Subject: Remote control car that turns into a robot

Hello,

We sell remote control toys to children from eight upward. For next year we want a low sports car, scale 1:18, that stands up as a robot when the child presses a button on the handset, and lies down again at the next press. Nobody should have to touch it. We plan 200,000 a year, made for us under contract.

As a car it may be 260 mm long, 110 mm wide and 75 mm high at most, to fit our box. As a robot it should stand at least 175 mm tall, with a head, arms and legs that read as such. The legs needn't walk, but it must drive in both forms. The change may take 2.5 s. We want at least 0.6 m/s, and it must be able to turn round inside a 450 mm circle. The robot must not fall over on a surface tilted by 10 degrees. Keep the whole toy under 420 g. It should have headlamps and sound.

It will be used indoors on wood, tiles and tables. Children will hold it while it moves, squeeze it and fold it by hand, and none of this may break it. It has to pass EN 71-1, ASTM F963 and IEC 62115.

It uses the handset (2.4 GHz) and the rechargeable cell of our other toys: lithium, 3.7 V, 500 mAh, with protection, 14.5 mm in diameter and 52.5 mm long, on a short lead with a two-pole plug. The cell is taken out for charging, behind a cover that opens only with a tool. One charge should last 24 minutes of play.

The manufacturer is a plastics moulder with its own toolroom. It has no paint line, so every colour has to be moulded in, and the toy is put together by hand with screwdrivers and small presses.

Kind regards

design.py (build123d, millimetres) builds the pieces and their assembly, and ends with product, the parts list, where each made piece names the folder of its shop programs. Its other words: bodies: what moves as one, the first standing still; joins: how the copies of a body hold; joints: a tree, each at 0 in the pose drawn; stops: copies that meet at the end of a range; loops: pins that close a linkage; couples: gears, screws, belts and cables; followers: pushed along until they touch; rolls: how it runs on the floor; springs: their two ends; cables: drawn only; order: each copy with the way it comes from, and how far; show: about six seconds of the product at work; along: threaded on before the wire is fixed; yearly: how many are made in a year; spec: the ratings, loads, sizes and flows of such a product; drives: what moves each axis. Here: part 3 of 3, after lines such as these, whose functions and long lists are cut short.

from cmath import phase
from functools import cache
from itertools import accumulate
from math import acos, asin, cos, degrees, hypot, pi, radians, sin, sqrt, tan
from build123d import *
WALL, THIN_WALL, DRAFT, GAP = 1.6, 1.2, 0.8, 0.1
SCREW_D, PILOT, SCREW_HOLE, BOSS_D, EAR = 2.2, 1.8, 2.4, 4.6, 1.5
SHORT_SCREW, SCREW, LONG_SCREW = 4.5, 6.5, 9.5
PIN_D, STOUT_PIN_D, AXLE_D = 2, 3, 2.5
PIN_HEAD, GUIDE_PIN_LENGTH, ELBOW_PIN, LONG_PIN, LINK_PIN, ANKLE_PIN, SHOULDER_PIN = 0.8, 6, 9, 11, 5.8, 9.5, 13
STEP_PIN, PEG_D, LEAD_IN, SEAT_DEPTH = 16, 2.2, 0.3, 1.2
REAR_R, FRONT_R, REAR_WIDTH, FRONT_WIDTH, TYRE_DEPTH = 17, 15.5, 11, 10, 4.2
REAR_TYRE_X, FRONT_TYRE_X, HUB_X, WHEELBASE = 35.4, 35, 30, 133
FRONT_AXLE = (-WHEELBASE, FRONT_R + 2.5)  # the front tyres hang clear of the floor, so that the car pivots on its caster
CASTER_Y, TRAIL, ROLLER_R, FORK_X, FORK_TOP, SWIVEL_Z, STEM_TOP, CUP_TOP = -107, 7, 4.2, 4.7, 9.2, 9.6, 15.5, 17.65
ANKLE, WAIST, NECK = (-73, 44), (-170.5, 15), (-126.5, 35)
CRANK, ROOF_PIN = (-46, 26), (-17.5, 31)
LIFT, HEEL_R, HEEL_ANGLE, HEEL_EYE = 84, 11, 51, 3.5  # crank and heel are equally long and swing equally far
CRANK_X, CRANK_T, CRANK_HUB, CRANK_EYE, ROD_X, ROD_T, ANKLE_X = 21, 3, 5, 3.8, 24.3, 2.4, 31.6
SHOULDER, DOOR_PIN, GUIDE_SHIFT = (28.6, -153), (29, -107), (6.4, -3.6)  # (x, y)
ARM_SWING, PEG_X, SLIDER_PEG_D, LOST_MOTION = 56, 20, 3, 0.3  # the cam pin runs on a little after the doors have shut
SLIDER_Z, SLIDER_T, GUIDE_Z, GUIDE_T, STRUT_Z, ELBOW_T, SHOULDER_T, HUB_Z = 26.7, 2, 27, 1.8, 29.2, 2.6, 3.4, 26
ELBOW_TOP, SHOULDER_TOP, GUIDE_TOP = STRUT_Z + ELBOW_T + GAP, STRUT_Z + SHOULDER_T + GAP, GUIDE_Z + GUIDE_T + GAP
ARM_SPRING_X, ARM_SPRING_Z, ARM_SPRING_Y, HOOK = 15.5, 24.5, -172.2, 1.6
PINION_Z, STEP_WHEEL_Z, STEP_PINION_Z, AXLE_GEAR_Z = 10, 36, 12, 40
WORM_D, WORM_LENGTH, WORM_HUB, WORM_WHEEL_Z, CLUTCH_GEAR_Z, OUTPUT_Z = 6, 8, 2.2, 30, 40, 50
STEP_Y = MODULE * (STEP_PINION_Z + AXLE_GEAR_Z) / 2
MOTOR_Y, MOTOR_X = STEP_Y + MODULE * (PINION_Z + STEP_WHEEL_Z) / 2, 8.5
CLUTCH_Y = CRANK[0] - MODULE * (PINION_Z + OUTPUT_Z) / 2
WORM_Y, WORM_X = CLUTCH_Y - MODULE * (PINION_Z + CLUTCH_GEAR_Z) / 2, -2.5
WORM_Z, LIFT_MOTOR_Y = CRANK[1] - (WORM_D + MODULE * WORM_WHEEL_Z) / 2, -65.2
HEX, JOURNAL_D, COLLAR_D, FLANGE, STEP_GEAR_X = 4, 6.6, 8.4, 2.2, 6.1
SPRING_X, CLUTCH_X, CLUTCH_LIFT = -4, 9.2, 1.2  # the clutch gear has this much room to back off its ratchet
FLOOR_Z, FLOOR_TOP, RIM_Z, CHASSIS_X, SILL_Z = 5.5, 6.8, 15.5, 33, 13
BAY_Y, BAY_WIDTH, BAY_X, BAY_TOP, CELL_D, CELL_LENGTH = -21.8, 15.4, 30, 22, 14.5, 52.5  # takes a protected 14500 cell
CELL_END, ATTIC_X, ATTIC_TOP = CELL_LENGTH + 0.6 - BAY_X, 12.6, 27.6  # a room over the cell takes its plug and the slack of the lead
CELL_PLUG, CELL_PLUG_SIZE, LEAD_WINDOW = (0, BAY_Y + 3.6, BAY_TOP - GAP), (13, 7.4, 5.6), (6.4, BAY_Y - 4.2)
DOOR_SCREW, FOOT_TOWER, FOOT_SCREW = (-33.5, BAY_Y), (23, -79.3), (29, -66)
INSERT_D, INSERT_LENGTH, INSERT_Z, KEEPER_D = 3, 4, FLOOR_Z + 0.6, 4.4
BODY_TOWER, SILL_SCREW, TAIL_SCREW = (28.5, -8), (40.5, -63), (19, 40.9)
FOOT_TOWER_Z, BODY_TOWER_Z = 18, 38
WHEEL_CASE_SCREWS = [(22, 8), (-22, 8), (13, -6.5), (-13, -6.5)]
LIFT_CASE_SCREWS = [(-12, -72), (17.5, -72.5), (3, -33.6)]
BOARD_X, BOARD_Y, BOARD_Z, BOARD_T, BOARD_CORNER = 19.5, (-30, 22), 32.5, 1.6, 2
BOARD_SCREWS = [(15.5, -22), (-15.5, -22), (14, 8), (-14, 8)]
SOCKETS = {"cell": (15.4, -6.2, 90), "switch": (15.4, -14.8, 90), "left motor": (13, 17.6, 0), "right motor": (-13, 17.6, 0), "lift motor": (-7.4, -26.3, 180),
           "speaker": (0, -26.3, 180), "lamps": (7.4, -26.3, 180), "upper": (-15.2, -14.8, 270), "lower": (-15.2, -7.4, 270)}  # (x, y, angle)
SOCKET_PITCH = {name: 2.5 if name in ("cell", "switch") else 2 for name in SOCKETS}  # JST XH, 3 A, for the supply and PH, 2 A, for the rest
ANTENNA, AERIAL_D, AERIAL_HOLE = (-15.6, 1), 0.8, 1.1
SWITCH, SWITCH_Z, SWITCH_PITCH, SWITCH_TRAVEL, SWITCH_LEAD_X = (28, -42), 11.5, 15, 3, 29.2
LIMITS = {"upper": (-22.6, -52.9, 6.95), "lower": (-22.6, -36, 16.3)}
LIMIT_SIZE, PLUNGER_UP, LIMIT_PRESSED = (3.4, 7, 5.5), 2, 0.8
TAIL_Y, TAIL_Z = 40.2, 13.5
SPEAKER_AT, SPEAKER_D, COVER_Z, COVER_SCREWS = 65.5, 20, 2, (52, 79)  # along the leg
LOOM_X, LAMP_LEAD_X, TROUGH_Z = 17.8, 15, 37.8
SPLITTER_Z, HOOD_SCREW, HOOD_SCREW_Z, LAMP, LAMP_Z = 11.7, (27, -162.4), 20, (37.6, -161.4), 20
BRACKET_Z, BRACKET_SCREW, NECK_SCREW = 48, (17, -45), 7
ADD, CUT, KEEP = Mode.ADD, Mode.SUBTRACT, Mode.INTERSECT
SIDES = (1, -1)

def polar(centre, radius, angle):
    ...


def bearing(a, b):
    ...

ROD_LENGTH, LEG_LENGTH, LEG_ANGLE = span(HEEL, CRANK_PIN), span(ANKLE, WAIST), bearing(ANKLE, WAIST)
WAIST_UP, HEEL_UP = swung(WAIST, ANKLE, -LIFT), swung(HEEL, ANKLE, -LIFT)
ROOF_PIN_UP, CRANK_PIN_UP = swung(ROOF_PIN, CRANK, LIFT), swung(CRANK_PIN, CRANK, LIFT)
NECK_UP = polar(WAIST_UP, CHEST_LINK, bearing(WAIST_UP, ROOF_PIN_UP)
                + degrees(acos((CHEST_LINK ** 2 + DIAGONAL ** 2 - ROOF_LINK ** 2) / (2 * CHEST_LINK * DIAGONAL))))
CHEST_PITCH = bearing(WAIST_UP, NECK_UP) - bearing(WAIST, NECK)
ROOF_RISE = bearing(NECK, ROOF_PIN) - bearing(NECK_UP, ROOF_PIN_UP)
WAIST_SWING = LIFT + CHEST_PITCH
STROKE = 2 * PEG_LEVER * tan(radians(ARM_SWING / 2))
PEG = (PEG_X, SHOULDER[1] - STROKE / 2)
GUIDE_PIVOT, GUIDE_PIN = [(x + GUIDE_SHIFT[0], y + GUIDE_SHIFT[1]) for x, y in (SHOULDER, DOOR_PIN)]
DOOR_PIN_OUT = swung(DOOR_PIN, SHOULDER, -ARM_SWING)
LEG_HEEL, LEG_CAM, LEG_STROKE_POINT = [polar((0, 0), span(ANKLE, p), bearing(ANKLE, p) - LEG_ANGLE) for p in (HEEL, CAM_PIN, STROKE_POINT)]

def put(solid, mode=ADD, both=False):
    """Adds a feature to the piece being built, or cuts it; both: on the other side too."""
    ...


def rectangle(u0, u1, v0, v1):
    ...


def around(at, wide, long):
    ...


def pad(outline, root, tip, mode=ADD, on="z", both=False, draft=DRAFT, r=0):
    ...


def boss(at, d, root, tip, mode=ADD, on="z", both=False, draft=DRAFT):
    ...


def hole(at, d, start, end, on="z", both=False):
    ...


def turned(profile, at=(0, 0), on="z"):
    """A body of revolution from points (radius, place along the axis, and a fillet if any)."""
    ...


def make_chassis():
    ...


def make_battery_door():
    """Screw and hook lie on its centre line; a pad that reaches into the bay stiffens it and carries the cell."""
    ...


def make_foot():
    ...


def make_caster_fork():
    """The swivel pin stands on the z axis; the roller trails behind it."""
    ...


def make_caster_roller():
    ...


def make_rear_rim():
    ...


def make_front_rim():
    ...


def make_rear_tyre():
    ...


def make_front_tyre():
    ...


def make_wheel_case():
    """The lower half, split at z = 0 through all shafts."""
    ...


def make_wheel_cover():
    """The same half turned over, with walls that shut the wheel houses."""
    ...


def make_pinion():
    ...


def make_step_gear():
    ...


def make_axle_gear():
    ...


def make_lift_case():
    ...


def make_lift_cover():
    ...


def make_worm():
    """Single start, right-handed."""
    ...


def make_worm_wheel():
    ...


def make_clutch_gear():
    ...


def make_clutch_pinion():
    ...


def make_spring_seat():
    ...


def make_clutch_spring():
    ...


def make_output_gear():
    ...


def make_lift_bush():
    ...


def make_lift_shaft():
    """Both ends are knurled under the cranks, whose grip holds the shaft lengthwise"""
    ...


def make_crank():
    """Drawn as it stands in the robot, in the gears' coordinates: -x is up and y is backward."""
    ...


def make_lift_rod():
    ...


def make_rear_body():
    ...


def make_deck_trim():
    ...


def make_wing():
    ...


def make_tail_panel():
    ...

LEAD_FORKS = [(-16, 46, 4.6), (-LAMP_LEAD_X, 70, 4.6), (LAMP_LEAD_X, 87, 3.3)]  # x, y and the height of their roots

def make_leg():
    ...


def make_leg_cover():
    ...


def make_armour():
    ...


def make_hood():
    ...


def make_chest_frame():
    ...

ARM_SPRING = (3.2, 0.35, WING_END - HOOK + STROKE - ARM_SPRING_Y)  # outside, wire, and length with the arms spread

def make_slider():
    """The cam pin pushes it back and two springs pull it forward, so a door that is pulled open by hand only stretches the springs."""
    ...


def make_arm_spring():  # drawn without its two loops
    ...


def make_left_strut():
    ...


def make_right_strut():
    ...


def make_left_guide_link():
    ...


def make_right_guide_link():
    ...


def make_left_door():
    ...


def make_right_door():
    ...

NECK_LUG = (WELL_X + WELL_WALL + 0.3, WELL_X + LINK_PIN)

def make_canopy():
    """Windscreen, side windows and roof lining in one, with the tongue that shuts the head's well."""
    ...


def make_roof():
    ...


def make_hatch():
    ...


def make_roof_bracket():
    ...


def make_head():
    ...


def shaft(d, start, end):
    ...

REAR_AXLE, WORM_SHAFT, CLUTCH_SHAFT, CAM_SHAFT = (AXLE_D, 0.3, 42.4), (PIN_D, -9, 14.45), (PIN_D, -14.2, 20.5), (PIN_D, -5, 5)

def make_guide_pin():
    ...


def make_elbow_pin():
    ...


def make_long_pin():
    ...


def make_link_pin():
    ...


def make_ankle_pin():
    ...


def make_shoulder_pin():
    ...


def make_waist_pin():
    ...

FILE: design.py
@cache
def make_rear_axle():
    return shaft(*REAR_AXLE)


@cache
def make_worm_shaft():
    return shaft(*WORM_SHAFT)


@cache
def make_cam_pin():
    return shaft(*CAM_SHAFT)


@cache
def make_clutch_shaft():
    return shaft(*CLUTCH_SHAFT)


# ======================================================================== Board
@cache
def make_board():
    with BuildPart() as board:
        with BuildSketch():
            with Locations((0, sum(BOARD_Y) / 2)):
                RectangleRounded(2 * BOARD_X, BOARD_Y[1] - BOARD_Y[0], BOARD_CORNER)
            with Locations(*BOARD_SCREWS):
                Circle(SCREW_HOLE / 2, mode=CUT)
            with Locations(ANTENNA):
                Circle(AERIAL_HOLE / 2, mode=CUT)
        extrude(amount=BOARD_T)
    return board.part


# ======================================================================== Bought parts
@cache
def make_screw(length):
    with BuildPart() as screw:
        put(turned([(0, -length), (0.2, -length), (SCREW_D / 2, 1.76 - length), (SCREW_D / 2, 0), (2.1, 0), (2.1, 1.06), (1.4, 1.83), (0, 1.83)]))
        with Locations((0, 0, 1.83)):
            Box(2.2, 0.5, 1.6, mode=CUT)
            Box(0.5, 2.2, 1.6, mode=CUT)
    return screw.part


@cache
def make_washer():
    with BuildPart() as washer:
        put(turned([(1.35, 0), (3, 0), (3, 0.5), (1.35, 0.5)]))
    return washer.part


@cache
def make_door_screw():
    """M2 x 6, pan head."""
    with BuildPart() as screw:
        put(turned([(0, -6), (0.75, -6), (1, -5.76), (1, 0), (2, 0), (2, 0.72), (1.2, 1.6), (0, 1.6)]))
        with Locations((0, 0, 1.6)):
            Box(1.9, 0.45, 1.6, mode=CUT)
            Box(0.45, 1.9, 1.6, mode=CUT)
    return screw.part


@cache
def make_insert():
    with BuildPart() as insert:
        put(turned(rectangle(1, INSERT_D / 2, -INSERT_LENGTH, 0)))
    return insert.part


@cache
def make_keeper():
    """It grips the door screw's thread behind the door, so that the screw stays in it."""
    with BuildPart() as keeper:
        put(turned(rectangle(1, KEEPER_D / 2, 0, 0.5)))
    return keeper.part


@cache
def make_step_pin():
    return shaft(PIN_D, 0, STEP_PIN)


MOTOR_TABS = [(way * 3.5, 5.8, -27) for way in SIDES]


@cache
def make_motor():
    """A flat 130 can, 20 x 15 x 25; z = 0 is its front face."""
    with BuildPart() as motor:
        with BuildSketch():
            Circle(10)
            Rectangle(20, 15, mode=KEEP)
        extrude(amount=-25)
        boss((0, 0), 6, 0, 1.6, draft=0)
        boss((0, 0), 10, -25, -27, draft=0)
        for x, y, z in MOTOR_TABS:
            pad(around((x, y), 1.6, 0.4), -25, z - 0.4, draft=0)
        hole((0, 0), PIN_D + 0.06, -26, 2)
    return motor.part


@cache
def make_motor_shaft():
    return shaft(PIN_D, -25.9, 8)


@cache
def make_aerial():
    """A quarter wave at 2.4 GHz; its tail is soldered through the board."""
    with BuildPart() as aerial:
        with BuildLine() as way:
            FilletPolyline((0, 0, -BOARD_T - 1), (0, 0, 12), (20, 0, 12), radius=3)
        with BuildSketch(Plane.XY.offset(-BOARD_T - 1)):
            Circle(AERIAL_D / 2)
        sweep(path=way.line)
    return aerial.part


@cache
def make_cell():
    with BuildPart() as cell:
        Cylinder(CELL_D / 2, CELL_LENGTH)
        fillet(cell.edges().filter_by(GeomType.CIRCLE), 1.5)
    return cell.part


@cache
def make_cell_plug():
    """Plug and in-line socket, mated."""
    with BuildPart() as plug:
        pad(around((0, 0), *CELL_PLUG_SIZE[:2]), 0, CELL_PLUG_SIZE[2], draft=0)
    return plug.part


@cache
def make_switch():
    """A slide switch; z = 0 is the face of its mounting plate, and its knob points down."""
    with BuildPart() as switch:
        pad(around((0, 0), 5.4, SWITCH_PITCH + 4.4), 0, 0.5, draft=0)
        pad(around((0, 0), 5.4, 10), 0.5, 4.6, draft=0)
        pad(around((0, 0), 3.1, 3 + SWITCH_TRAVEL), 0, 2.6, CUT, draft=0)
        for way in SIDES:
            hole((0, way * SWITCH_PITCH / 2), SCREW_HOLE, 0, 1)
            pad(around((0.6, way * 2), 0.4, 1.4), 4.6, 6.6, draft=0)
    return switch.part


@cache
def make_switch_knob():
    with BuildPart() as knob:
        pad(around((0, 0), 3, 3), 2.55, FLOOR_Z - SWITCH_Z - 1, draft=0)
    return knob.part


@cache
def make_limit_switch():
    with BuildPart() as switch:
        pad(around((0, 0), *LIMIT_SIZE[:2]), 0, LIMIT_SIZE[2], draft=0)
        hole((0, 0), 2.1, 1.5, LIMIT_SIZE[2])
        for way in SIDES:
            pad(around((2.6, way * 2), 2, 1), 3.8, 4.2, draft=0)
    return switch.part


@cache
def make_plunger():
    """Drawn released."""
    with BuildPart() as plunger:
        boss((0, 0), 2, 1.5 + LIMIT_PRESSED + 0.4, LIMIT_SIZE[2] + PLUNGER_UP, draft=0)
        fillet(plunger.edges().sort_by(Axis.Z)[-1], 0.8)
    return plunger.part


@cache
def make_speaker():
    with BuildPart() as speaker:
        put(turned([(0, 0.6), (8.6, 0.6), (8.8, 0), (SPEAKER_D / 2, 0), (SPEAKER_D / 2, 3.4), (5, 3.4), (5, 4.2), (0, 4.2)]))
    return speaker.part


@cache
def make_lamp():
    with BuildPart() as lamp:
        boss((0, 0), 3.8, 0, 1, draft=0)
        boss((0, 0), 3, 1, 3.66, draft=0)
        with Locations((0, 0, 3.66)):
            Sphere(1.5)
        for way in SIDES:
            pad(around((way * 1.25, 0), 0.5, 0.5), 0, -4, draft=0)
    return lamp.part

# ======================================================================== Places in the standing robot
def hinged(was, now, angle):
    return Pos(0, *now) * Rot(angle, 0, 0) * Pos(0, -was[0], -was[1])


def swivelled(pivot, side):
    return Pos(side * pivot[0], pivot[1]) * Rot(0, 0, -side * ARM_SWING) * Pos(-side * pivot[0], -pivot[1])


def across(at, x=0, side=1):
    """On a cross shaft; the piece's z points to that side."""
    return Pos(side * x, *at) * Rot(0, 90 * side, 0)


def upright(at, z, side=1):
    return Pos(side * at[0], at[1], z)


def from_below(at, z, side=1):
    return upright(at, z, side) * Rot(180, 0, 0)


ON_LEG = Pos(0, *ANKLE) * Rot(LEG_ANGLE - LIFT, 0, 0)
ON_CHEST, ON_ROOF = hinged(WAIST, WAIST_UP, CHEST_PITCH), hinged(NECK, NECK_UP, -ROOF_RISE)
ON_HEAD = ON_ROOF * Pos(0, *NECK) * Rot(180, 0, 0)
ON_DOOR = {side: ON_CHEST * Pos(side * (DOOR_PIN_OUT[0] - DOOR_PIN[0]), DOOR_PIN_OUT[1] - DOOR_PIN[1]) for side in SIDES}
GUIDE_PINS = [*((side, ON_CHEST, GUIDE_PIVOT) for side in SIDES), *((side, ON_DOOR[side], GUIDE_PIN) for side in SIDES)]
ON_ROD = Pos(0, *((a + b) / 2 for a, b in zip(HEEL_UP, CRANK_PIN_UP))) * Rot(bearing(HEEL_UP, CRANK_PIN_UP), 0, 0)
AXLE, STEP_SHAFT, MOTOR_SHAFT, ROLLER = (0, REAR_R), (STEP_Y, REAR_R), (MOTOR_Y, REAR_R), (CASTER_Y + TRAIL, ROLLER_R)
WORM_WHEEL, CLUTCH = (WORM_Y, CRANK[1]), (CLUTCH_Y, CRANK[1])
MOTORS = [*(Pos(side * MOTOR_X, *MOTOR_SHAFT) * Rot(90, -90 * side, 0) for side in SIDES), Pos(WORM_X, LIFT_MOTOR_Y, WORM_Z) * Rot(90, 0, 0)]

if __name__ == "__main__":
    link_pin, long_pin, screw, long_screw, short_screw = make_link_pin(), make_long_pin(), make_screw(SCREW), make_screw(LONG_SCREW), make_screw(SHORT_SCREW)
    assembly = Compound(children=[
        Pos() * make_chassis(),  # Chassis-1
        Pos() * make_battery_door(),  # Battery door-1
        Pos() * make_foot(),  # Foot-1
        Pos() * make_rear_body(),  # Rear body-1
        Pos() * make_deck_trim(),  # Deck trim-1
        Pos() * make_wing(),  # Wing-1
        Pos() * make_tail_panel(),  # Tail panel-1
        Pos(0, CASTER_Y) * make_caster_fork(),  # Caster fork-1
        across(ROLLER) * make_caster_roller(),  # Caster roller-1
        across(ROLLER, FORK_X + GAP, -1) * long_pin,  # Caster pin-1
        Pos(0, CASTER_Y, STEM_TOP) * long_pin,  # Swivel pin-1
        Pos(0, *AXLE) * make_wheel_case(),  # Wheel case-1
        Pos(0, *AXLE) * make_wheel_cover(),  # Wheel cover-1
        *[place * make_motor() for place in MOTORS],  # Motor
        *[place * make_motor_shaft() for place in MOTORS],  # Motor rotor
        *[across(MOTOR_SHAFT, 0, side) * make_pinion() for side in SIDES],  # Pinion
        across(STEP_SHAFT, -STEP_PIN / 2) * make_step_pin(),  # Step pin-1
        *[across(STEP_SHAFT, 0, side) * make_step_gear() for side in SIDES],  # Step gear
        *[across(STEP_SHAFT, STEP_GEAR_X + 0.05, side) * make_washer() for side in SIDES],  # Thrust washer
        *[across(AXLE, 0, side) * make_axle_gear() for side in SIDES],  # Axle gear
        *[across(AXLE, 0, side) * make_rear_axle() for side in SIDES],  # Rear axle
        *[across(AXLE, REAR_TYRE_X, side) * make_rear_rim() for side in SIDES],  # Rear rim
        *[across(AXLE, REAR_TYRE_X, side) * make_rear_tyre() for side in SIDES],  # Rear tyre
        Pos() * make_lift_case(),  # Lift case-1
        Pos() * make_lift_cover(),  # Lift cover-1
        Pos(WORM_X, WORM_Y, WORM_Z) * Rot(90, 0, 90) * make_worm(),  # Worm-1
        across(WORM_WHEEL) * make_worm_wheel(),  # Worm wheel-1
        across(WORM_WHEEL) * make_worm_shaft(),  # Worm shaft-1
        across(CLUTCH) * make_clutch_gear(),  # Clutch gear-1
        across(CLUTCH) * make_clutch_pinion(),  # Clutch pinion-1
        across(CLUTCH) * make_clutch_shaft(),  # Clutch shaft-1
        across(CLUTCH) * make_spring_seat(),  # Spring seat-1
        across(CLUTCH, SPRING_X) * make_clutch_spring(),  # Clutch spring-1
        across(CRANK) * make_output_gear(),  # Output gear-1
        across(CRANK) * make_lift_bush(),  # Lift bush-1
        across(CRANK) * make_lift_shaft(),  # Lift shaft-1
        *[across(CRANK, x) * make_crank() for x in (CRANK_X, -CRANK_X - CRANK_T)],  # Crank
        *[ON_ROD * across((0, 0), ROD_X, side) * make_lift_rod() for side in SIDES],  # Lift rod
        *[across(at, CRANK_X + LINK_PIN, side) * link_pin for at in (CRANK_PIN_UP, HEEL_UP) for side in SIDES],  # Rod pin
        *[across(ANKLE, ANKLE_X, side) * make_ankle_pin() for side in SIDES],  # Ankle pin
        Pos(0, 0, BOARD_Z) * make_board(),  # Board-1
        Pos(*ANTENNA, BOARD_Z + BOARD_T) * make_aerial(),  # Aerial-1
        across((BAY_Y, BAY_TOP - CELL_D / 2 - GAP), CELL_END - CELL_LENGTH / 2) * make_cell(),  # Cell-1
        Pos(*CELL_PLUG) * make_cell_plug(),  # Cell plug-1
        Pos(*SWITCH, SWITCH_Z) * make_switch(),  # Main switch-1
        Pos(SWITCH[0], SWITCH[1] + SWITCH_TRAVEL / 2, SWITCH_Z) * make_switch_knob(),  # Switch knob-1
        *[Pos(*at) * make_limit_switch() for at in LIMITS.values()],  # Limit switch
        *[Pos(*at) * Pos(0, 0, -LIMIT_PRESSED * (end == "upper")) * make_plunger() for end, at in LIMITS.items()],  # Plunger
        ON_LEG * make_leg(),  # Leg-1
        ON_LEG * make_armour(),  # Armour-1
        ON_LEG * make_leg_cover(),  # Leg cover-1
        ON_LEG * Pos(0, SPEAKER_AT, COVER_Z) * make_speaker(),  # Speaker-1
        ON_LEG * across(LEG_CAM) * make_cam_pin(),  # Cam pin-1
        ON_LEG * across((LEG_LENGTH, 0)) * make_waist_pin(),  # Waist pin-1
        ON_CHEST * make_chest_frame(),  # Chest frame-1
        ON_CHEST * make_hood(),  # Hood-1
        *[ON_CHEST * upright(LAMP, LAMP_Z, side) * make_lamp() for side in SIDES],  # Headlamp
        ON_CHEST * Pos(0, STROKE) * make_slider(),  # Slider-1
        *[ON_CHEST * Pos(side * ARM_SPRING_X, ARM_SPRING_Y, ARM_SPRING_Z) * Rot(-90, 0, 0) * make_arm_spring() for side in SIDES],  # Arm spring
        ON_CHEST * swivelled(SHOULDER, 1) * make_left_strut(),  # Left strut-1
        ON_CHEST * swivelled(SHOULDER, -1) * make_right_strut(),  # Right strut-1
        ON_CHEST * swivelled(GUIDE_PIVOT, 1) * make_left_guide_link(),  # Left guide link-1
        ON_CHEST * swivelled(GUIDE_PIVOT, -1) * make_right_guide_link(),  # Right guide link-1
        ON_DOOR[1] * make_left_door(),  # Left door-1
        ON_DOOR[-1] * make_right_door(),  # Right door-1
        *[ON_CHEST * upright(SHOULDER, SHOULDER_TOP, side) * make_shoulder_pin() for side in SIDES],  # Shoulder pin
        *[ON_DOOR[side] * upright(DOOR_PIN, ELBOW_TOP, side) * make_elbow_pin() for side in SIDES],  # Elbow pin
        *[on * upright(at, GUIDE_TOP, side) * make_guide_pin() for side, on, at in GUIDE_PINS],  # Guide pin
        *[ON_DOOR[side] * across(FRONT_AXLE, FRONT_TYRE_X, side) * make_front_rim() for side in SIDES],  # Front rim
        *[ON_DOOR[side] * across(FRONT_AXLE, FRONT_TYRE_X, side) * make_front_tyre() for side in SIDES],  # Front tyre
        *[ON_DOOR[side] * across(FRONT_AXLE, GAP - HUB_X, -side) * long_pin for side in SIDES],  # Wheel pin
        ON_ROOF * make_canopy(),  # Canopy-1
        ON_ROOF * make_roof(),  # Roof-1
        ON_ROOF * make_hatch(),  # Hatch-1
        ON_ROOF * make_roof_bracket(),  # Roof bracket-1
        ON_HEAD * make_head(),  # Head-1
        *[ON_CHEST * across(NECK, NECK_LUG[1], side) * link_pin for side in SIDES],  # Neck pin
        *[across(ROOF_PIN_UP, CRANK_X + LINK_PIN, side) * link_pin for side in SIDES],  # Roof pin
        from_below(DOOR_SCREW, INSERT_Z) * make_insert(),  # Door insert-1
        upright(DOOR_SCREW, FLOOR_Z) * make_keeper(),  # Screw keeper-1
        from_below(DOOR_SCREW, FLOOR_Z - THIN_WALL) * make_door_screw(),  # Door screw-1
        *[from_below(at, z, side) * screw for at, z in ((FOOT_SCREW, RIM_Z + GAP - EAR), (FOOT_TOWER, FOOT_TOWER_Z - EAR)) for side in SIDES],  # Foot screw
        *[from_below(at, z - EAR, side) * screw for at, z in ((SILL_SCREW, RIM_Z), (BODY_TOWER, BODY_TOWER_Z)) for side in SIDES],  # Body screw
        *[from_below(TAIL_SCREW, TAIL_Z - 1.3, side) * screw for side in SIDES],  # Tail screw
        *[upright(at, REAR_R + FLANGE) * long_screw for at in WHEEL_CASE_SCREWS],  # Wheel case screw
        *[upright(at, CRANK[1] + FLANGE) * long_screw for at in LIFT_CASE_SCREWS],  # Lift case screw
        *[upright(at, BOARD_Z + BOARD_T) * screw for at in BOARD_SCREWS],  # Board screw
        *[Pos(SWITCH[0], SWITCH[1] + way * SWITCH_PITCH / 2, SWITCH_Z + 0.5) * short_screw for way in SIDES],  # Switch screw
        *[ON_LEG * from_below((0, y), COVER_Z - THIN_WALL) * screw for y in COVER_SCREWS],  # Cover screw
        *[ON_CHEST * from_below(HOOD_SCREW, HOOD_SCREW_Z - EAR, side) * screw for side in SIDES],  # Hood screw
        *[ON_ROOF * from_below(BRACKET_SCREW, BRACKET_Z, side) * screw for side in SIDES],  # Bracket screw
        ON_HEAD * Pos(0, NECK_SCREW, EAR) * screw,  # Neck screw-1
    ])


# ======================================================================== Product
def made(material, finish, *names):
    return {name: {"folder": name.lower().replace(" ", "_"), "material": material, "finish": finish} for name in names}


def pins(folder, finish, *names):
    return {name: {"folder": folder, "material": "cold-heading steel C10C", "finish": finish} for name in names}


def screws(length, *names):
    return {name + " screw": {"bought": f"TAPPING {SCREW_D}x{length}"} for name in names}


def copies(name, count):
    return [f"{name}-{k + 1}" for k in range(count)]


def spot(place, *at):
    return [round(v, 4) for v in (place * Pos(*at)).position]


def heading(place, *way):
    return [round(b - a, 5) for a, b in zip(place.position, (place * Pos(*way)).position)]


def hinge(name, on, moves, at, axis=(1, 0, 0), **more):
    return {"name": name, "type": "hinge", "on": on, "moves": moves, "at": list(at), "axis": list(axis), **more}


def pin_loop(first, second, at, axis=(1, 0, 0)):
    return {"between": [first, second], "at": list(at), "axis": list(axis)}


def mesh(follows, drive, ratio, follower, driver):
    return {"follows": follows, "drive": drive, "ratio": ratio, "between": [follower, driver]}


def put_in(names, way, travel):
    return {"put": [names] if isinstance(names, str) else names, "from": list(way), "travel": travel}


def group(name, first, *steps):
    return {"group": name, "steps": [{"put": [first] if isinstance(first, str) else first}, *steps]}


RED, BLACK, SILVER, WHITE, POM = "#ee2a1e plastic", "#141414 plastic", "#c4c4c4 plastic", "#f2f0ea plastic", "acetal (POM)"
MOTOR = "DC motor 130, 3.7 V 1.5 W, 5000 rpm at 1 mNm, with knurled shaft and 100 nF capacitor"
SLIDE_SWITCH, PUSH_SWITCH = "slide switch 6 V 3 A, with ears", "push switch 12 V 50 mA, momentary, with return spring"
HANDS = ((1, 1, "left"), (2, -1, "right"))
X, Y, Z, DOWN = (1, 0, 0), (0, 1, 0), (0, 0, 1), (0, 0, -1)
CHEST_Y, CHEST_Z = heading(ON_CHEST, *Y), heading(ON_CHEST, *Z)

pieces = {
    **made("ABS", RED, "Rear body", "Hood", "Left door", "Right door", "Roof", "Hatch"),
    **made("ABS", BLACK, "Chassis", "Battery door", "Foot", "Deck trim", "Wing", "Tail panel", "Wheel case", "Wheel cover", "Lift case", "Lift cover",
           "Leg", "Leg cover", "Chest frame", "Canopy", "Roof bracket", "Head"),
    **made("ABS", SILVER, "Armour"),
    **made("ABS", "#9a9a9c plastic", "Rear rim", "Front rim"),
    **made("TPE", "black rubber", "Rear tyre", "Front tyre"),
    **made(POM, WHITE, "Caster fork", "Caster roller", "Pinion", "Axle gear", "Worm", "Clutch gear", "Spring seat", "Lift bush"),
    **made("PA6", WHITE, "Step gear", "Worm wheel"),
    **made("PA6-GF30", WHITE, "Output gear"),
    **made("zinc", "zinc", "Clutch pinion"),
    **made("PA6-GF30", BLACK, "Crank"),
    **made(POM, BLACK, "Lift rod", "Slider", "Left strut", "Right strut", "Left guide link", "Right guide link"),
    **pins("link_pin", "blackened steel", "Rod pin", "Neck pin", "Roof pin"),
    **pins("long_pin", "nickel", "Caster pin", "Swivel pin", "Wheel pin"),
    **made("cold-heading steel C10C", "nickel", "Guide pin", "Elbow pin", "Waist pin", "Rear axle", "Worm shaft", "Clutch shaft", "Cam pin"),
    **made("cold-heading steel C10C", "blackened steel", "Ankle pin", "Shoulder pin"),
    **made("cold-heading steel C10C", "steel", "Lift shaft"),
    **made("spring steel", "steel", "Clutch spring", "Arm spring"),
    **made("FR4", "green", "Board"),
    **screws(SHORT_SCREW, "Switch"),
    **screws(SCREW, "Foot", "Body", "Tail", "Board", "Hood", "Bracket", "Neck", "Cover"),
    **screws(LONG_SCREW, "Wheel case", "Lift case"),
    "Door screw": {"bought": "ISO7045 M2x6"},
    "Door insert": {"bought": "INSERT M2x4"},
    "Screw keeper": {"bought": "retaining washer for M2, nylon", "material": "PA6", "finish": WHITE, "grams": 0.01,
                     "threads": [{"male": False, "d": 2, "pitch": 0.4, "from": [0, 0, 0], "to": [0, 0, 0.5]}]},
    "Thrust washer": {"bought": "ISO7089 M2.5"},
    "Step pin": {"bought": f"ISO2338 {PIN_D}x{STEP_PIN}"},
    "Aerial": {"bought": "tinned copper wire 0.8 x 33", "material": "copper", "finish": "tin", "grams": 0.14},
    "Motor": {"bought": MOTOR, "finish": "zinc steel", "grams": 17},
    "Motor rotor": {"bought": MOTOR, "finish": "steel", "grams": 0.8},
    "Cell": {"bought": "lithium cell 14500, 3.7 V 500 mAh, 10 C, with protection, thermistor and plug", "finish": "blue plastic", "grams": 19},
    "Cell plug": {"bought": "in-line plug and socket, 2 poles at 2.5 mm, keyed, 3 A", "finish": WHITE, "grams": 0.5},
    "Main switch": {"bought": SLIDE_SWITCH, "finish": "zinc steel", "grams": 0.8},
    "Switch knob": {"bought": SLIDE_SWITCH, "finish": BLACK, "grams": 0.1},
    "Limit switch": {"bought": PUSH_SWITCH, "finish": BLACK, "grams": 0.3},
    "Plunger": {"bought": PUSH_SWITCH, "finish": WHITE, "grams": 0.03},
    "Speaker": {"bought": "speaker 20 mm, 8 ohm 0.5 W", "finish": "zinc steel", "grams": 2.5},
    "Headlamp": {"bought": "LED 3", "finish": "clear"},
}

bodies = {
    "base": ["Chassis-1"],
    "caster": ["Caster fork-1", "Caster pin-1", "Swivel pin-1"],
    "roller": ["Caster roller-1"],
    "knob": ["Switch knob-1"], "upper plunger": ["Plunger-1"], "lower plunger": ["Plunger-2"],
    "lift rotor": ["Motor rotor-3", "Worm-1"],
    "worm wheel": ["Worm wheel-1", "Worm shaft-1"],
    "clutch": ["Clutch gear-1", "Clutch pinion-1", "Clutch shaft-1", "Spring seat-1", "Clutch spring-1"],
    "crank": ["Lift shaft-1", "Output gear-1", "Lift bush-1", *copies("Crank", 2), *copies("Rod pin", 2), *copies("Roof pin", 2)],
    "leg": ["Leg-1", "Armour-1", "Leg cover-1", "Speaker-1", "Cam pin-1", "Waist pin-1", "Rod pin-3", "Rod pin-4", *copies("Cover screw", 2), *copies("Ankle pin", 2)],
    "chest": ["Chest frame-1", "Hood-1", *copies("Headlamp", 2), *copies("Hood screw", 2), *copies("Arm spring", 2), *copies("Neck pin", 2), *copies("Shoulder pin", 2), *copies("Guide pin", 2)],
    "roof and head": ["Canopy-1", "Roof-1", "Hatch-1", "Head-1", "Roof bracket-1", "Neck screw-1", *copies("Bracket screw", 2)],
    "slider": ["Slider-1"],
}
joins = [[a, b, "press"] for a, b in (
    ("Caster pin-1", "Caster fork-1"), ("Swivel pin-1", "Caster fork-1"), ("Door insert-1", "Chassis-1"), ("Worm-1", "Motor rotor-3"), ("Worm wheel-1", "Worm shaft-1"),
    ("Clutch pinion-1", "Clutch shaft-1"), ("Spring seat-1", "Clutch shaft-1"), ("Cam pin-1", "Leg-1"), ("Waist pin-1", "Leg-1"))]
# Trims are held by solvent cement on their pegs, the lamps by a drop of glue.
joins += [[a, b, "glue"] for a, b in (("Deck trim-1", "Rear body-1"), ("Wing-1", "Rear body-1"), ("Armour-1", "Leg-1"), ("Roof-1", "Canopy-1"), ("Hatch-1", "Canopy-1"),
                                      ("Headlamp-1", "Chest frame-1"), ("Headlamp-2", "Chest frame-1"))]
joins += [["Aerial-1", "Board-1", "solder"]]
joints = [
    hinge("lift", "base", "crank", (0, *CRANK), range=[-LIFT, 0]),
    hinge("clutch", "base", "clutch", (0, *CLUTCH)),
    hinge("worm wheel", "base", "worm wheel", (0, *WORM_WHEEL)),
    hinge("lift rotor", "base", "lift rotor", (WORM_X, LIFT_MOTOR_Y, WORM_Z), Y),
    hinge("ankle", "base", "leg", (0, *ANKLE), range=[0, LIFT]),
    hinge("waist", "leg", "chest", (0, *WAIST_UP), range=[-WAIST_SWING, 0]),
    hinge("head and upper roof hinge", "chest", "roof and head", (0, *NECK_UP), range=[0, 85]),  # it swings 3 degrees past its place in the car on the way
    {"name": "arm slider", "type": "slide", "on": "chest", "moves": "slider", "at": spot(ON_CHEST, 0, PEG[1], SLIDER_Z), "axis": CHEST_Y, "range": [-STROKE, 0]},
    hinge("caster swivel", "base", "caster", (0, CASTER_Y, STEM_TOP - 3), Z),
    hinge("caster roller", "caster", "roller", (0, *ROLLER)),
    {"name": "main switch", "type": "slide", "on": "base", "moves": "knob", "at": [*SWITCH, SWITCH_Z], "axis": list(Y), "range": [-SWITCH_TRAVEL, 0]},
    *({"name": f"{end} limit", "type": "slide", "on": "base", "moves": f"{end} plunger", "at": list(LIMITS[end]), "axis": list(Z), "range": stroke}
      for end, stroke in (("upper", [-0.4, LIMIT_PRESSED]), ("lower", [-0.4 - LIMIT_PRESSED, 0]))),
]
loops = [pin_loop("crank", "roof and head", (CRANK_X, *ROOF_PIN_UP)),
         {**pin_loop("slider", "leg", spot(ON_LEG, 0, *LEG_STROKE_POINT)), "type": "slot", "along": CHEST_Z}]
couples = [mesh("clutch", "lift", -OUTPUT_Z / PINION_Z, "Clutch pinion-1", "Output gear-1"),
           mesh("worm wheel", "clutch", -CLUTCH_GEAR_Z / PINION_Z, "Worm wheel-1", "Clutch gear-1"),
           mesh("lift rotor", "worm wheel", -WORM_WHEEL_Z, "Worm-1", "Worm wheel-1")]
drives = [{"joint": "lift", "by": ["Motor-3", "Motor rotor-3"], "rated": 0.3, "peak": 0.45, "speed": 50}]  # 1 mNm x 600 x 0.5, greased; the clutch slips at the peak

for n, side, hand in HANDS:
    Hand, fold = hand.capitalize(), sorted((0, side * ARM_SWING))
    bodies |= {f"{hand} rotor": [f"Motor rotor-{n}", f"Pinion-{n}"], f"{hand} step gear": [f"Step gear-{n}"],
               f"{hand} rear wheel": [f"Rear axle-{n}", f"Axle gear-{n}", f"Rear rim-{n}", f"Rear tyre-{n}"],
               f"{hand} rod": [f"Lift rod-{n}"], f"{hand} strut": [f"{Hand} strut-1"], f"{hand} guide link": [f"{Hand} guide link-1"],
               f"{hand} arm": [f"{Hand} door-1", f"Elbow pin-{n}", f"Guide pin-{n + 2}"],
               f"{hand} front wheel": [f"Front rim-{n}", f"Front tyre-{n}", f"Wheel pin-{n}"]}
    joins += [[a, b, "press"] for a, b in (
        (f"Pinion-{n}", f"Motor rotor-{n}"), (f"Axle gear-{n}", f"Rear axle-{n}"), (f"Rear rim-{n}", f"Rear axle-{n}"), (f"Rear tyre-{n}", f"Rear rim-{n}"),
        (f"Front tyre-{n}", f"Front rim-{n}"), (f"Wheel pin-{n}", f"Front rim-{n}"), (f"Crank-{n}", "Lift shaft-1"), (f"Rod pin-{n}", f"Crank-{n}"),
        (f"Rod pin-{n + 2}", "Leg-1"), (f"Ankle pin-{n}", "Leg-1"), (f"Neck pin-{n}", "Hood-1"),
        (f"Roof pin-{n}", f"Crank-{n}"), (f"Limit switch-{n}", "Chassis-1"),
        (f"Shoulder pin-{n}", "Chest frame-1"), (f"Guide pin-{n}", "Chest frame-1"), (f"Elbow pin-{n}", f"{Hand} door-1"), (f"Guide pin-{n + 2}", f"{Hand} door-1"))]
    joints += [hinge(f"{hand} wheel", "base", f"{hand} rear wheel", (side * REAR_TYRE_X, *AXLE)),
               hinge(f"{hand} step gear", "base", f"{hand} step gear", (side * 3, *STEP_SHAFT)),
               hinge(f"{hand} rotor", "base", f"{hand} rotor", (side * MOTOR_X, *MOTOR_SHAFT)),
               hinge(f"{hand} rod", "crank", f"{hand} rod", (side * ROD_X, *CRANK_PIN_UP), range=[0, LIFT]),
               hinge(f"{hand} shoulder", "chest", f"{hand} strut", spot(ON_CHEST, side * SHOULDER[0], SHOULDER[1], STRUT_Z), CHEST_Z, range=fold),
               hinge(f"{hand} guide", "chest", f"{hand} guide link", spot(ON_CHEST, side * GUIDE_PIVOT[0], GUIDE_PIVOT[1], GUIDE_Z), CHEST_Z, range=fold),
               hinge(f"{hand} elbow", f"{hand} strut", f"{hand} arm", spot(ON_DOOR[side], side * DOOR_PIN[0], DOOR_PIN[1], STRUT_Z), CHEST_Z, range=[-fold[1], -fold[0]]),
               hinge(f"{hand} front wheel", f"{hand} arm", f"{hand} front wheel", spot(ON_DOOR[side], side * FRONT_TYRE_X, *FRONT_AXLE))]
    loops += [pin_loop(f"{hand} rod", "leg", (side * ROD_X, *HEEL_UP)),
              pin_loop(f"{hand} guide link", f"{hand} arm", spot(ON_DOOR[side], side * GUIDE_PIN[0], GUIDE_PIN[1], GUIDE_Z), CHEST_Z),
              {**pin_loop(f"{hand} strut", "slider", spot(ON_CHEST, side * PEG_X, PEG[1] + STROKE, STRUT_Z), CHEST_Z), "type": "slot",
               "along": heading(ON_CHEST, -side * cos(radians(ARM_SWING / 2)), sin(radians(ARM_SWING / 2)), 0)}]
    couples += [mesh(f"{hand} step gear", f"{hand} wheel", -AXLE_GEAR_Z / STEP_PINION_Z, f"Step gear-{n}", f"Axle gear-{n}"),
                mesh(f"{hand} rotor", f"{hand} step gear", -STEP_WHEEL_Z / PINION_Z, f"Pinion-{n}", f"Step gear-{n}")]
    drives += [{"joint": f"{hand} wheel", "by": [f"Motor-{n}", f"Motor rotor-{n}"], "rated": 0.01, "peak": 0.02, "speed": 2520}]

LEFT, RIGHT, BACK, FRONT = X, (-1, 0, 0), Y, (0, -1, 0)
LEG_FRONT, LEG_BACK, CHEST_DOWN = heading(ON_LEG, *Z), heading(ON_LEG, *DOWN), heading(ON_CHEST, *DOWN)
ROOF_OUT, ROOF_IN = heading(ON_ROOF, *Z), heading(ON_ROOF, *DOWN)


def from_sides(name, travel, first=1, way=1):
    return [put_in(f"{name}-{first + n - 1}", (side * way, 0, 0), travel) for n, side, _ in HANDS]


order = [
    *(group(f"motor {n}", [f"Motor-{n}", f"Motor rotor-{n}"], put_in(f"Pinion-{n}", (-side, 0, 0), 8)) for n, side, _ in HANDS),
    *(group(f"axle {n}", f"Rear axle-{n}", put_in(f"Axle gear-{n}", (-side, 0, 0), 10)) for n, side, _ in HANDS),
    group("step gears", "Step pin-1", *from_sides("Step gear", 12), *from_sides("Thrust washer", 4)),
    group("lift motor", ["Motor-3", "Motor rotor-3"], put_in("Worm-1", FRONT, 10)),
    group("worm wheel", "Worm shaft-1", put_in("Worm wheel-1", LEFT, 24)),
    group("clutch", "Clutch shaft-1", put_in("Clutch pinion-1", LEFT, 12), *(put_in(f"{name}-1", RIGHT, 30) for name in ("Clutch gear", "Clutch spring", "Spring seat"))),
    group("crankshaft", "Lift shaft-1", put_in("Output gear-1", LEFT, 14), put_in("Lift bush-1", RIGHT, 16), *from_sides("Crank", 6)),
    group("wheel gears", "@step gears", put_in(["@axle 1", "@axle 2"], FRONT, 12), put_in(["@motor 1", "@motor 2"], BACK, 12)),
    group("lift gears", "@clutch", put_in("@worm wheel", FRONT, 12), put_in("@crankshaft", BACK, 16)),
    group("caster", "Caster fork-1", put_in("Caster roller-1", DOWN, 14), put_in("Caster pin-1", RIGHT, 15)),
    group("foot", "Foot-1", put_in("@caster", DOWN, 15), put_in("Swivel pin-1", Z, 16)),
    group("rear body", "Rear body-1", put_in("Deck trim-1", Z, 16), put_in("Wing-1", Z, 20)),
    group("leg", "Leg-1", put_in("Cam pin-1", LEFT, 30), put_in("Armour-1", LEG_FRONT, 16), put_in("Speaker-1", LEG_BACK, 20), put_in("Leg cover-1", LEG_BACK, 20),
          put_in(copies("Cover screw", 2), LEG_BACK, 20), *from_sides("Lift rod", 8), *from_sides("Rod pin", 10, 3)),
    group("roof", "Canopy-1", put_in("Roof-1", ROOF_OUT, 20), put_in("Hatch-1", ROOF_OUT, 10), put_in("Head-1", ROOF_IN, 20), put_in("Neck screw-1", ROOF_IN, 20),
          put_in("Roof bracket-1", ROOF_IN, 25), put_in(copies("Bracket screw", 2), ROOF_IN, 20)),
    group("back", "Hood-1", put_in("@roof", CHEST_Y, 40), *from_sides("Neck pin", 8)),
    group("chest", "Chest frame-1", put_in(copies("Headlamp", 2), CHEST_Z, 15), put_in("Slider-1", CHEST_Z, 15), put_in(copies("Arm spring", 2), CHEST_DOWN, 20),
          put_in(["Left guide link-1", "Right guide link-1"], CHEST_Z, 10), put_in(copies("Guide pin", 2), CHEST_Z, 10),
          put_in(["Left strut-1", "Right strut-1"], CHEST_Z, 10), put_in(copies("Shoulder pin", 2), CHEST_Z, 15),
          put_in("@back", CHEST_Z, 40), put_in(copies("Hood screw", 2), CHEST_DOWN, 20)),
    *(group(f"{hand} front wheel", f"Front rim-{n}", put_in(f"Front tyre-{n}", (-side, 0, 0), 14)) for n, side, hand in HANDS),
    *(group(f"{hand} rear wheel", f"Rear rim-{n}", put_in(f"Rear tyre-{n}", (-side, 0, 0), 16)) for n, side, hand in HANDS),
    *(group(f"{hand} arm", f"{hand.capitalize()} door-1", put_in(f"@{hand} front wheel", (side, 0, 0), 16), put_in(f"Wheel pin-{n}", (-side, 0, 0), 20)) for n, side, hand in HANDS),
    group("board", "Board-1", put_in("Aerial-1", Z, 5)),
    {"put": ["Chassis-1"]}, put_in("Door insert-1", DOWN, 8),
    put_in(["Main switch-1", "Switch knob-1"], Z, 20), put_in(copies("Switch screw", 2), Z, 20),
    *(put_in([f"Limit switch-{n}", f"Plunger-{n}"], Z, 20) for n in (1, 2)),
    *(put_in(name, Z, 30) for name in ("Wheel case-1", "@wheel gears", "Wheel cover-1", copies("Wheel case screw", 4),
                                       "Lift case-1", "@lift motor", "@lift gears", "Lift cover-1", copies("Lift case screw", 3), "@board", copies("Board screw", 4))),
    put_in("@foot", Z, 45), put_in(copies("Foot screw", 4), DOWN, 25),
    put_in("Tail panel-1", BACK, 25), put_in(copies("Tail screw", 2), DOWN, 10),
    put_in("@leg", Z, 50), *from_sides("Ankle pin", 14), *from_sides("Rod pin", 12),
    put_in("@chest", CHEST_Z, 40), put_in("Waist pin-1", RIGHT, 62), *from_sides("Roof pin", 12),
    # All leads are plugged in while the board still lies open; the rear body then slides in under the raised roof.
    {"put": ["@rear body"], "path": [[0, 0, 9], [0, 37, 0], [0, 0, 50]]}, put_in(copies("Body screw", 4), DOWN, 45),
    *(put_in(f"@{hand} arm", (side, 0, 0), 25) for _, side, hand in HANDS), put_in([*copies("Elbow pin", 2), "Guide pin-3", "Guide pin-4"], CHEST_Z, 25),
    *(put_in(f"@{hand} rear wheel", (side, 0, 0), 18) for _, side, hand in HANDS),
    put_in("Cell plug-1", DOWN, 30), put_in("Cell-1", DOWN, 22), put_in("Screw keeper-1", DOWN, 6),
    {"put": ["Battery door-1"], "path": [[-2, 0, 0], [0, 0, -10]]}, put_in("Door screw-1", DOWN, 10),
]


def base(*places):
    return [("base", Vector(p)) for p in places]


def carried(body, place, *places):
    return [(body, (place * Pos(p)).position) for p in places]


def wire(way, finish, d):
    """A lead along places (body, point), with its corners rounded; next to a hinge it runs through the point itself."""
    through = [(*way[0], way[1][1] - way[0][1])]
    for (before, a), (body, p), (after, b) in zip(way, way[1:], way[2:]):
        come, go, back = (p - a).normalized(), (b - p).normalized(), 0.47 * min((p - a).length, (b - p).length)
        through += [(body, p - come * back, come), (body, p + go * back, go)] if before == body == after else [(body, p, come + go)]
    through += [(*way[-1], way[-1][1] - way[-2][1])]
    return {"d": d, "finish": finish, "through": [[body, [round(v, 2) for v in p], [round(v, 3) for v in ahead.normalized()]] for body, p, ahead in through]}


def twin(socket, rise, way, d, colours=("black", "red")):
    """Two leads from a socket of the board, up to the height rise and on; way(s, e) gives the places for side s, at e from the pair's middle."""
    leads = []
    for s, colour in zip(SIDES, colours):
        pin = polar(SOCKETS[socket], s * SOCKET_PITCH[socket] / 2, SOCKETS[socket][2] % 180)
        leads += [wire(base((*pin, PLUG_Z), (*pin, rise)) + way(s, s * (d / 2 + 0.01)), f"{colour} plastic", d)]
    return leads


def loom(layer, e):
    """One of three pairs that lie on each other: along the trough on the lift cover, across the right ankle's axis, and up the shin."""
    x, up = e - LOOM_X, 0.62 * layer
    z = TROUGH_Z + 0.4 + up
    return (base((-4, -35.4 - e, z + 2.4), (x, -35.6 - e, z + 0.4), (x, -43, z), (x, -52, z), (x, -60 + up, z), (x, -64 + up, 45.4 + up), (x, -68, 45.2 + up))
            + carried("leg", ON_LEG, (x, 0, 0.4 - up), (x, 12, 0.4 - up), (x, 32, 0.6 - up), (e + LEAD_FORKS[0][0], 42, 1.4 - up), (e + LEAD_FORKS[0][0], 49, 1.4 - up)))


def to_lamp(side, layer, s, e):
    x, z = e - LAMP_LEAD_X, 0.8 - 0.62 * layer
    over = [(x, 74, z), (x, 82 - e, z), (-4, 86 - e, -0.6), (4, 86 - e, -0.6), (LAMP_LEAD_X + e, 82.6 - e, -0.6), (LAMP_LEAD_X + e, 89, -0.6)] if side > 0 else [(x, 82, z)]
    grille = [(LAMP_LEAD_X + 1.4, WAIST[0] + 0.4, 17.2), (21.6, -170.1, 17.6), (31.4, -164.7, 15.4), (32.6, LAMP[1], 14.4)]
    leg = side * LAMP[0] - s * 1.25
    return (loom(layer, e) + carried("leg", ON_LEG, (x, 68, z), *over, (side * LAMP_LEAD_X + e, 92, -1.2))
            + carried("chest", ON_CHEST, *((side * x, y, z + side * e) for x, y, z in grille), (leg - side * 1.6, LAMP[1], 14.6 + side * e), (leg, LAMP[1], LAMP_Z - 4)))


PLUG_Z, IN_LINE_X, IN_LINE_Z = BOARD_Z + BOARD_T + 3.4, CELL_PLUG_SIZE[0] / 2, CELL_PLUG[2] + CELL_PLUG_SIZE[2] / 2

# Rails: the cell (3.7 V, 5 A) feeds VM through 3 A plugs, AWG 24 leads and the 3 A switch; a regulator makes 2.5 V, 30 mA for the radio controller.
# Each motor (3.1 ohm, 0.4 A at its rated torque) has a 1.8 A bridge on VM and a resettable fuse (0.4 A hold, 0.8 A trip), which its stall current of 0.9 A trips.
# Both wheels starting draw 1.8 A, and all three motors with speaker and lamps 2.7 A; VM then still stands at 3.2 V.
# Speaker (0.2 A) and both lamps (40 mA) have a low-side switch each. Each limit switch pulls an input of the controller low; the lift then
# runs on for 0.2 s at low power onto its stop, and gives up after 4 s if it is blocked. The wheels stop when the signal is lost.
# The leads end in keyed plugs; both lamps share one
# The plugs and the solder on the tabs aren't drawn
cables = [
    # the board's lead lies in a loop in the attic, so that the in-line plug comes out below the floor
    *twin("cell", 45, lambda s, e: base((18, -2.8 + e, 45), (22.4, -2.8 + e, 42), (22.4, -2.8 + e, 27), (11 - e, -10 + e, 29.6), (LEAD_WINDOW[0] - e, -17, 29.6),
                                        (LEAD_WINDOW[0] - e, LEAD_WINDOW[1] + e, 29.8), (LEAD_WINDOW[0] - 2, LEAD_WINDOW[1] + e, IN_LINE_Z), (e - 10.8, LEAD_WINDOW[1] + e, IN_LINE_Z),
                                        (e - 10.8, CELL_PLUG[1] - s * 1.25, IN_LINE_Z), (-IN_LINE_X, CELL_PLUG[1] - s * 1.25, IN_LINE_Z)), 1.1),
    *(wire(base((CELL_END, BAY_Y - 4.6 + e, 16.4), (27.4, BAY_Y - 5.6 + e, 16.4), (27.4, BAY_Y - 6.1 + e, 21.3), (14, BAY_Y - 6.1 + e, 21.3), (10.9 - e, BAY_Y - 6.1 + e, 21.3),
                (10.9 - e, BAY_Y - 3, IN_LINE_Z), (10.9 - e, CELL_PLUG[1] - 2.2 * e, IN_LINE_Z), (IN_LINE_X, CELL_PLUG[1] - 2.2 * e, IN_LINE_Z)), f"{colour} plastic", 1.1)
      for e, colour in ((0.56, "black"), (-0.56, "red"))),
    *twin("switch", 47.4, lambda s, e: base((SOCKETS["switch"][0] - e, SOCKETS["switch"][1] + 6, 47.4), (17 - e, 1 + e, 47.4), (24 + e, 1 + e, 43), (23.2 + e, 0, 24.4), (22.6 + e, -13.6 + e, 24.4),
                                            (SWITCH_LEAD_X + e, -17.4 + e, 24.4), (SWITCH_LEAD_X + e, -33, 24.4), (28.6, SWITCH[1] + s * 2, 23.4), (28.6, SWITCH[1] + s * 2, SWITCH_Z + 6.6)), 1.1, ("red", "red")),
    *(lead for _, side, hand in HANDS for lead in twin(f"{hand} motor", 43.4, lambda s, e: base(
        (side * 21, 22 + e, 42.4), (side * 36, MOTOR_Y + s * 2.4, 30), (side * 35.6, MOTOR_Y + s * 3.5, REAR_R + 6)), 0.8)),
    *twin("lift motor", 43, lambda s, e: base((e - 7.5, -32.6, 43), (e - 7.5, -32.6, CRANK[1]), (e - 7.5, -40, CRANK[1]),
                                              (WORM_X + s * 3.5, LIFT_MOTOR_Y + 26.4, WORM_Z + 6)), 0.8),
    *twin("upper", 42, lambda s, e: base((e - 14.8, -22, 42), (e - 15.2, -31.6, 37.4), (e - 15.8, -34, 29), (e - 15.8, -41, 17.6),
                                         (e - 15.6, LIMITS["upper"][1] - s * 2, 11.4), (-19, LIMITS["upper"][1] - s * 2, LIMITS["upper"][2] + 4)), 0.6, ("yellow", "black")),
    *twin("lower", 43.4, lambda s, e: base((e - 16.8, -14, 43.4), (e - 16.8, -31.4, 37.4), (e - 17.4, -34, 28), (e - 17, LIMITS["lower"][1] + s * 2, 22.4),
                                           (-19.2, LIMITS["lower"][1] + s * 2, LIMITS["lower"][2] + 4.2)), 0.6, ("green", "black")),
    *twin("speaker", 42, lambda s, e: base((e, -33, 42)) + loom(0, e) + carried(
        "leg", ON_LEG, (e - 12.6, 54 - e, 2.8), (e - 7.1, SPEAKER_AT - 7.1 - e, COVER_Z + 1.6)), 0.6, ("black", "black")),
    *(lead for side, layer in ((1, 1), (-1, 2)) for lead in twin(
        "lamps", 41.6 + 0.7 * layer, lambda s, e: base((6 + e, -34.6 - e, 41 + 0.7 * layer)) + to_lamp(side, layer, s, e), 0.6, ("black", "black"))),
]

product = {
    "name": "Transforming remote control robot car",
    "yearly": 200000,
    "pieces": pieces, "bodies": bodies, "joins": joins, "joints": joints, "loops": loops, "couples": couples, "drives": drives,
    "stops": [{"joint": "lift", "at": 0, "between": ["Leg-1", "Foot-1"]}, {"joint": "lift", "at": -LIFT, "between": ["Crank-1", "Chassis-1"]},
              {"joint": "lift", "at": -LIFT, "between": ["Armour-1", "Foot-1"]}],
    "followers": [{"joint": f"{end} limit", "between": [f"Plunger-{n + 1}", "Crank-2"], "toward": 1} for n, end in enumerate(LIMITS)],
    "springs": [{"copy": f"Arm spring-{n}", "from": ["chest", spot(ON_CHEST, side * ARM_SPRING_X, ARM_SPRING_Y, ARM_SPRING_Z)],
                 "to": ["slider", spot(ON_CHEST, side * ARM_SPRING_X, ARM_SPRING_Y + ARM_SPRING[2], ARM_SPRING_Z)]} for n, side, _ in HANDS],
    # Car and robot both run on the rear wheels and the caster; the front wheels touch only if the car tips.
    "rolls": {"along": [0, -1, 0], "wheels": [["left wheel", "Rear tyre-1"], ["right wheel", "Rear tyre-2"], ["caster roller", "Caster roller-1"]]},
    "cables": cables, "order": order,
    "show": [{"move": {"lift": -LIFT}, "seconds": 1.7}, {"light": True, "move": {"roll": 160}, "seconds": 1.3},
             {"move": {"lift": 0}, "seconds": 1.7}, {"move": {"roll": 0}, "seconds": 1.3}],
    "spec": {"grams": 365, "volts": 3.7, "run_hours": 0.4, "use": "toy"},
}
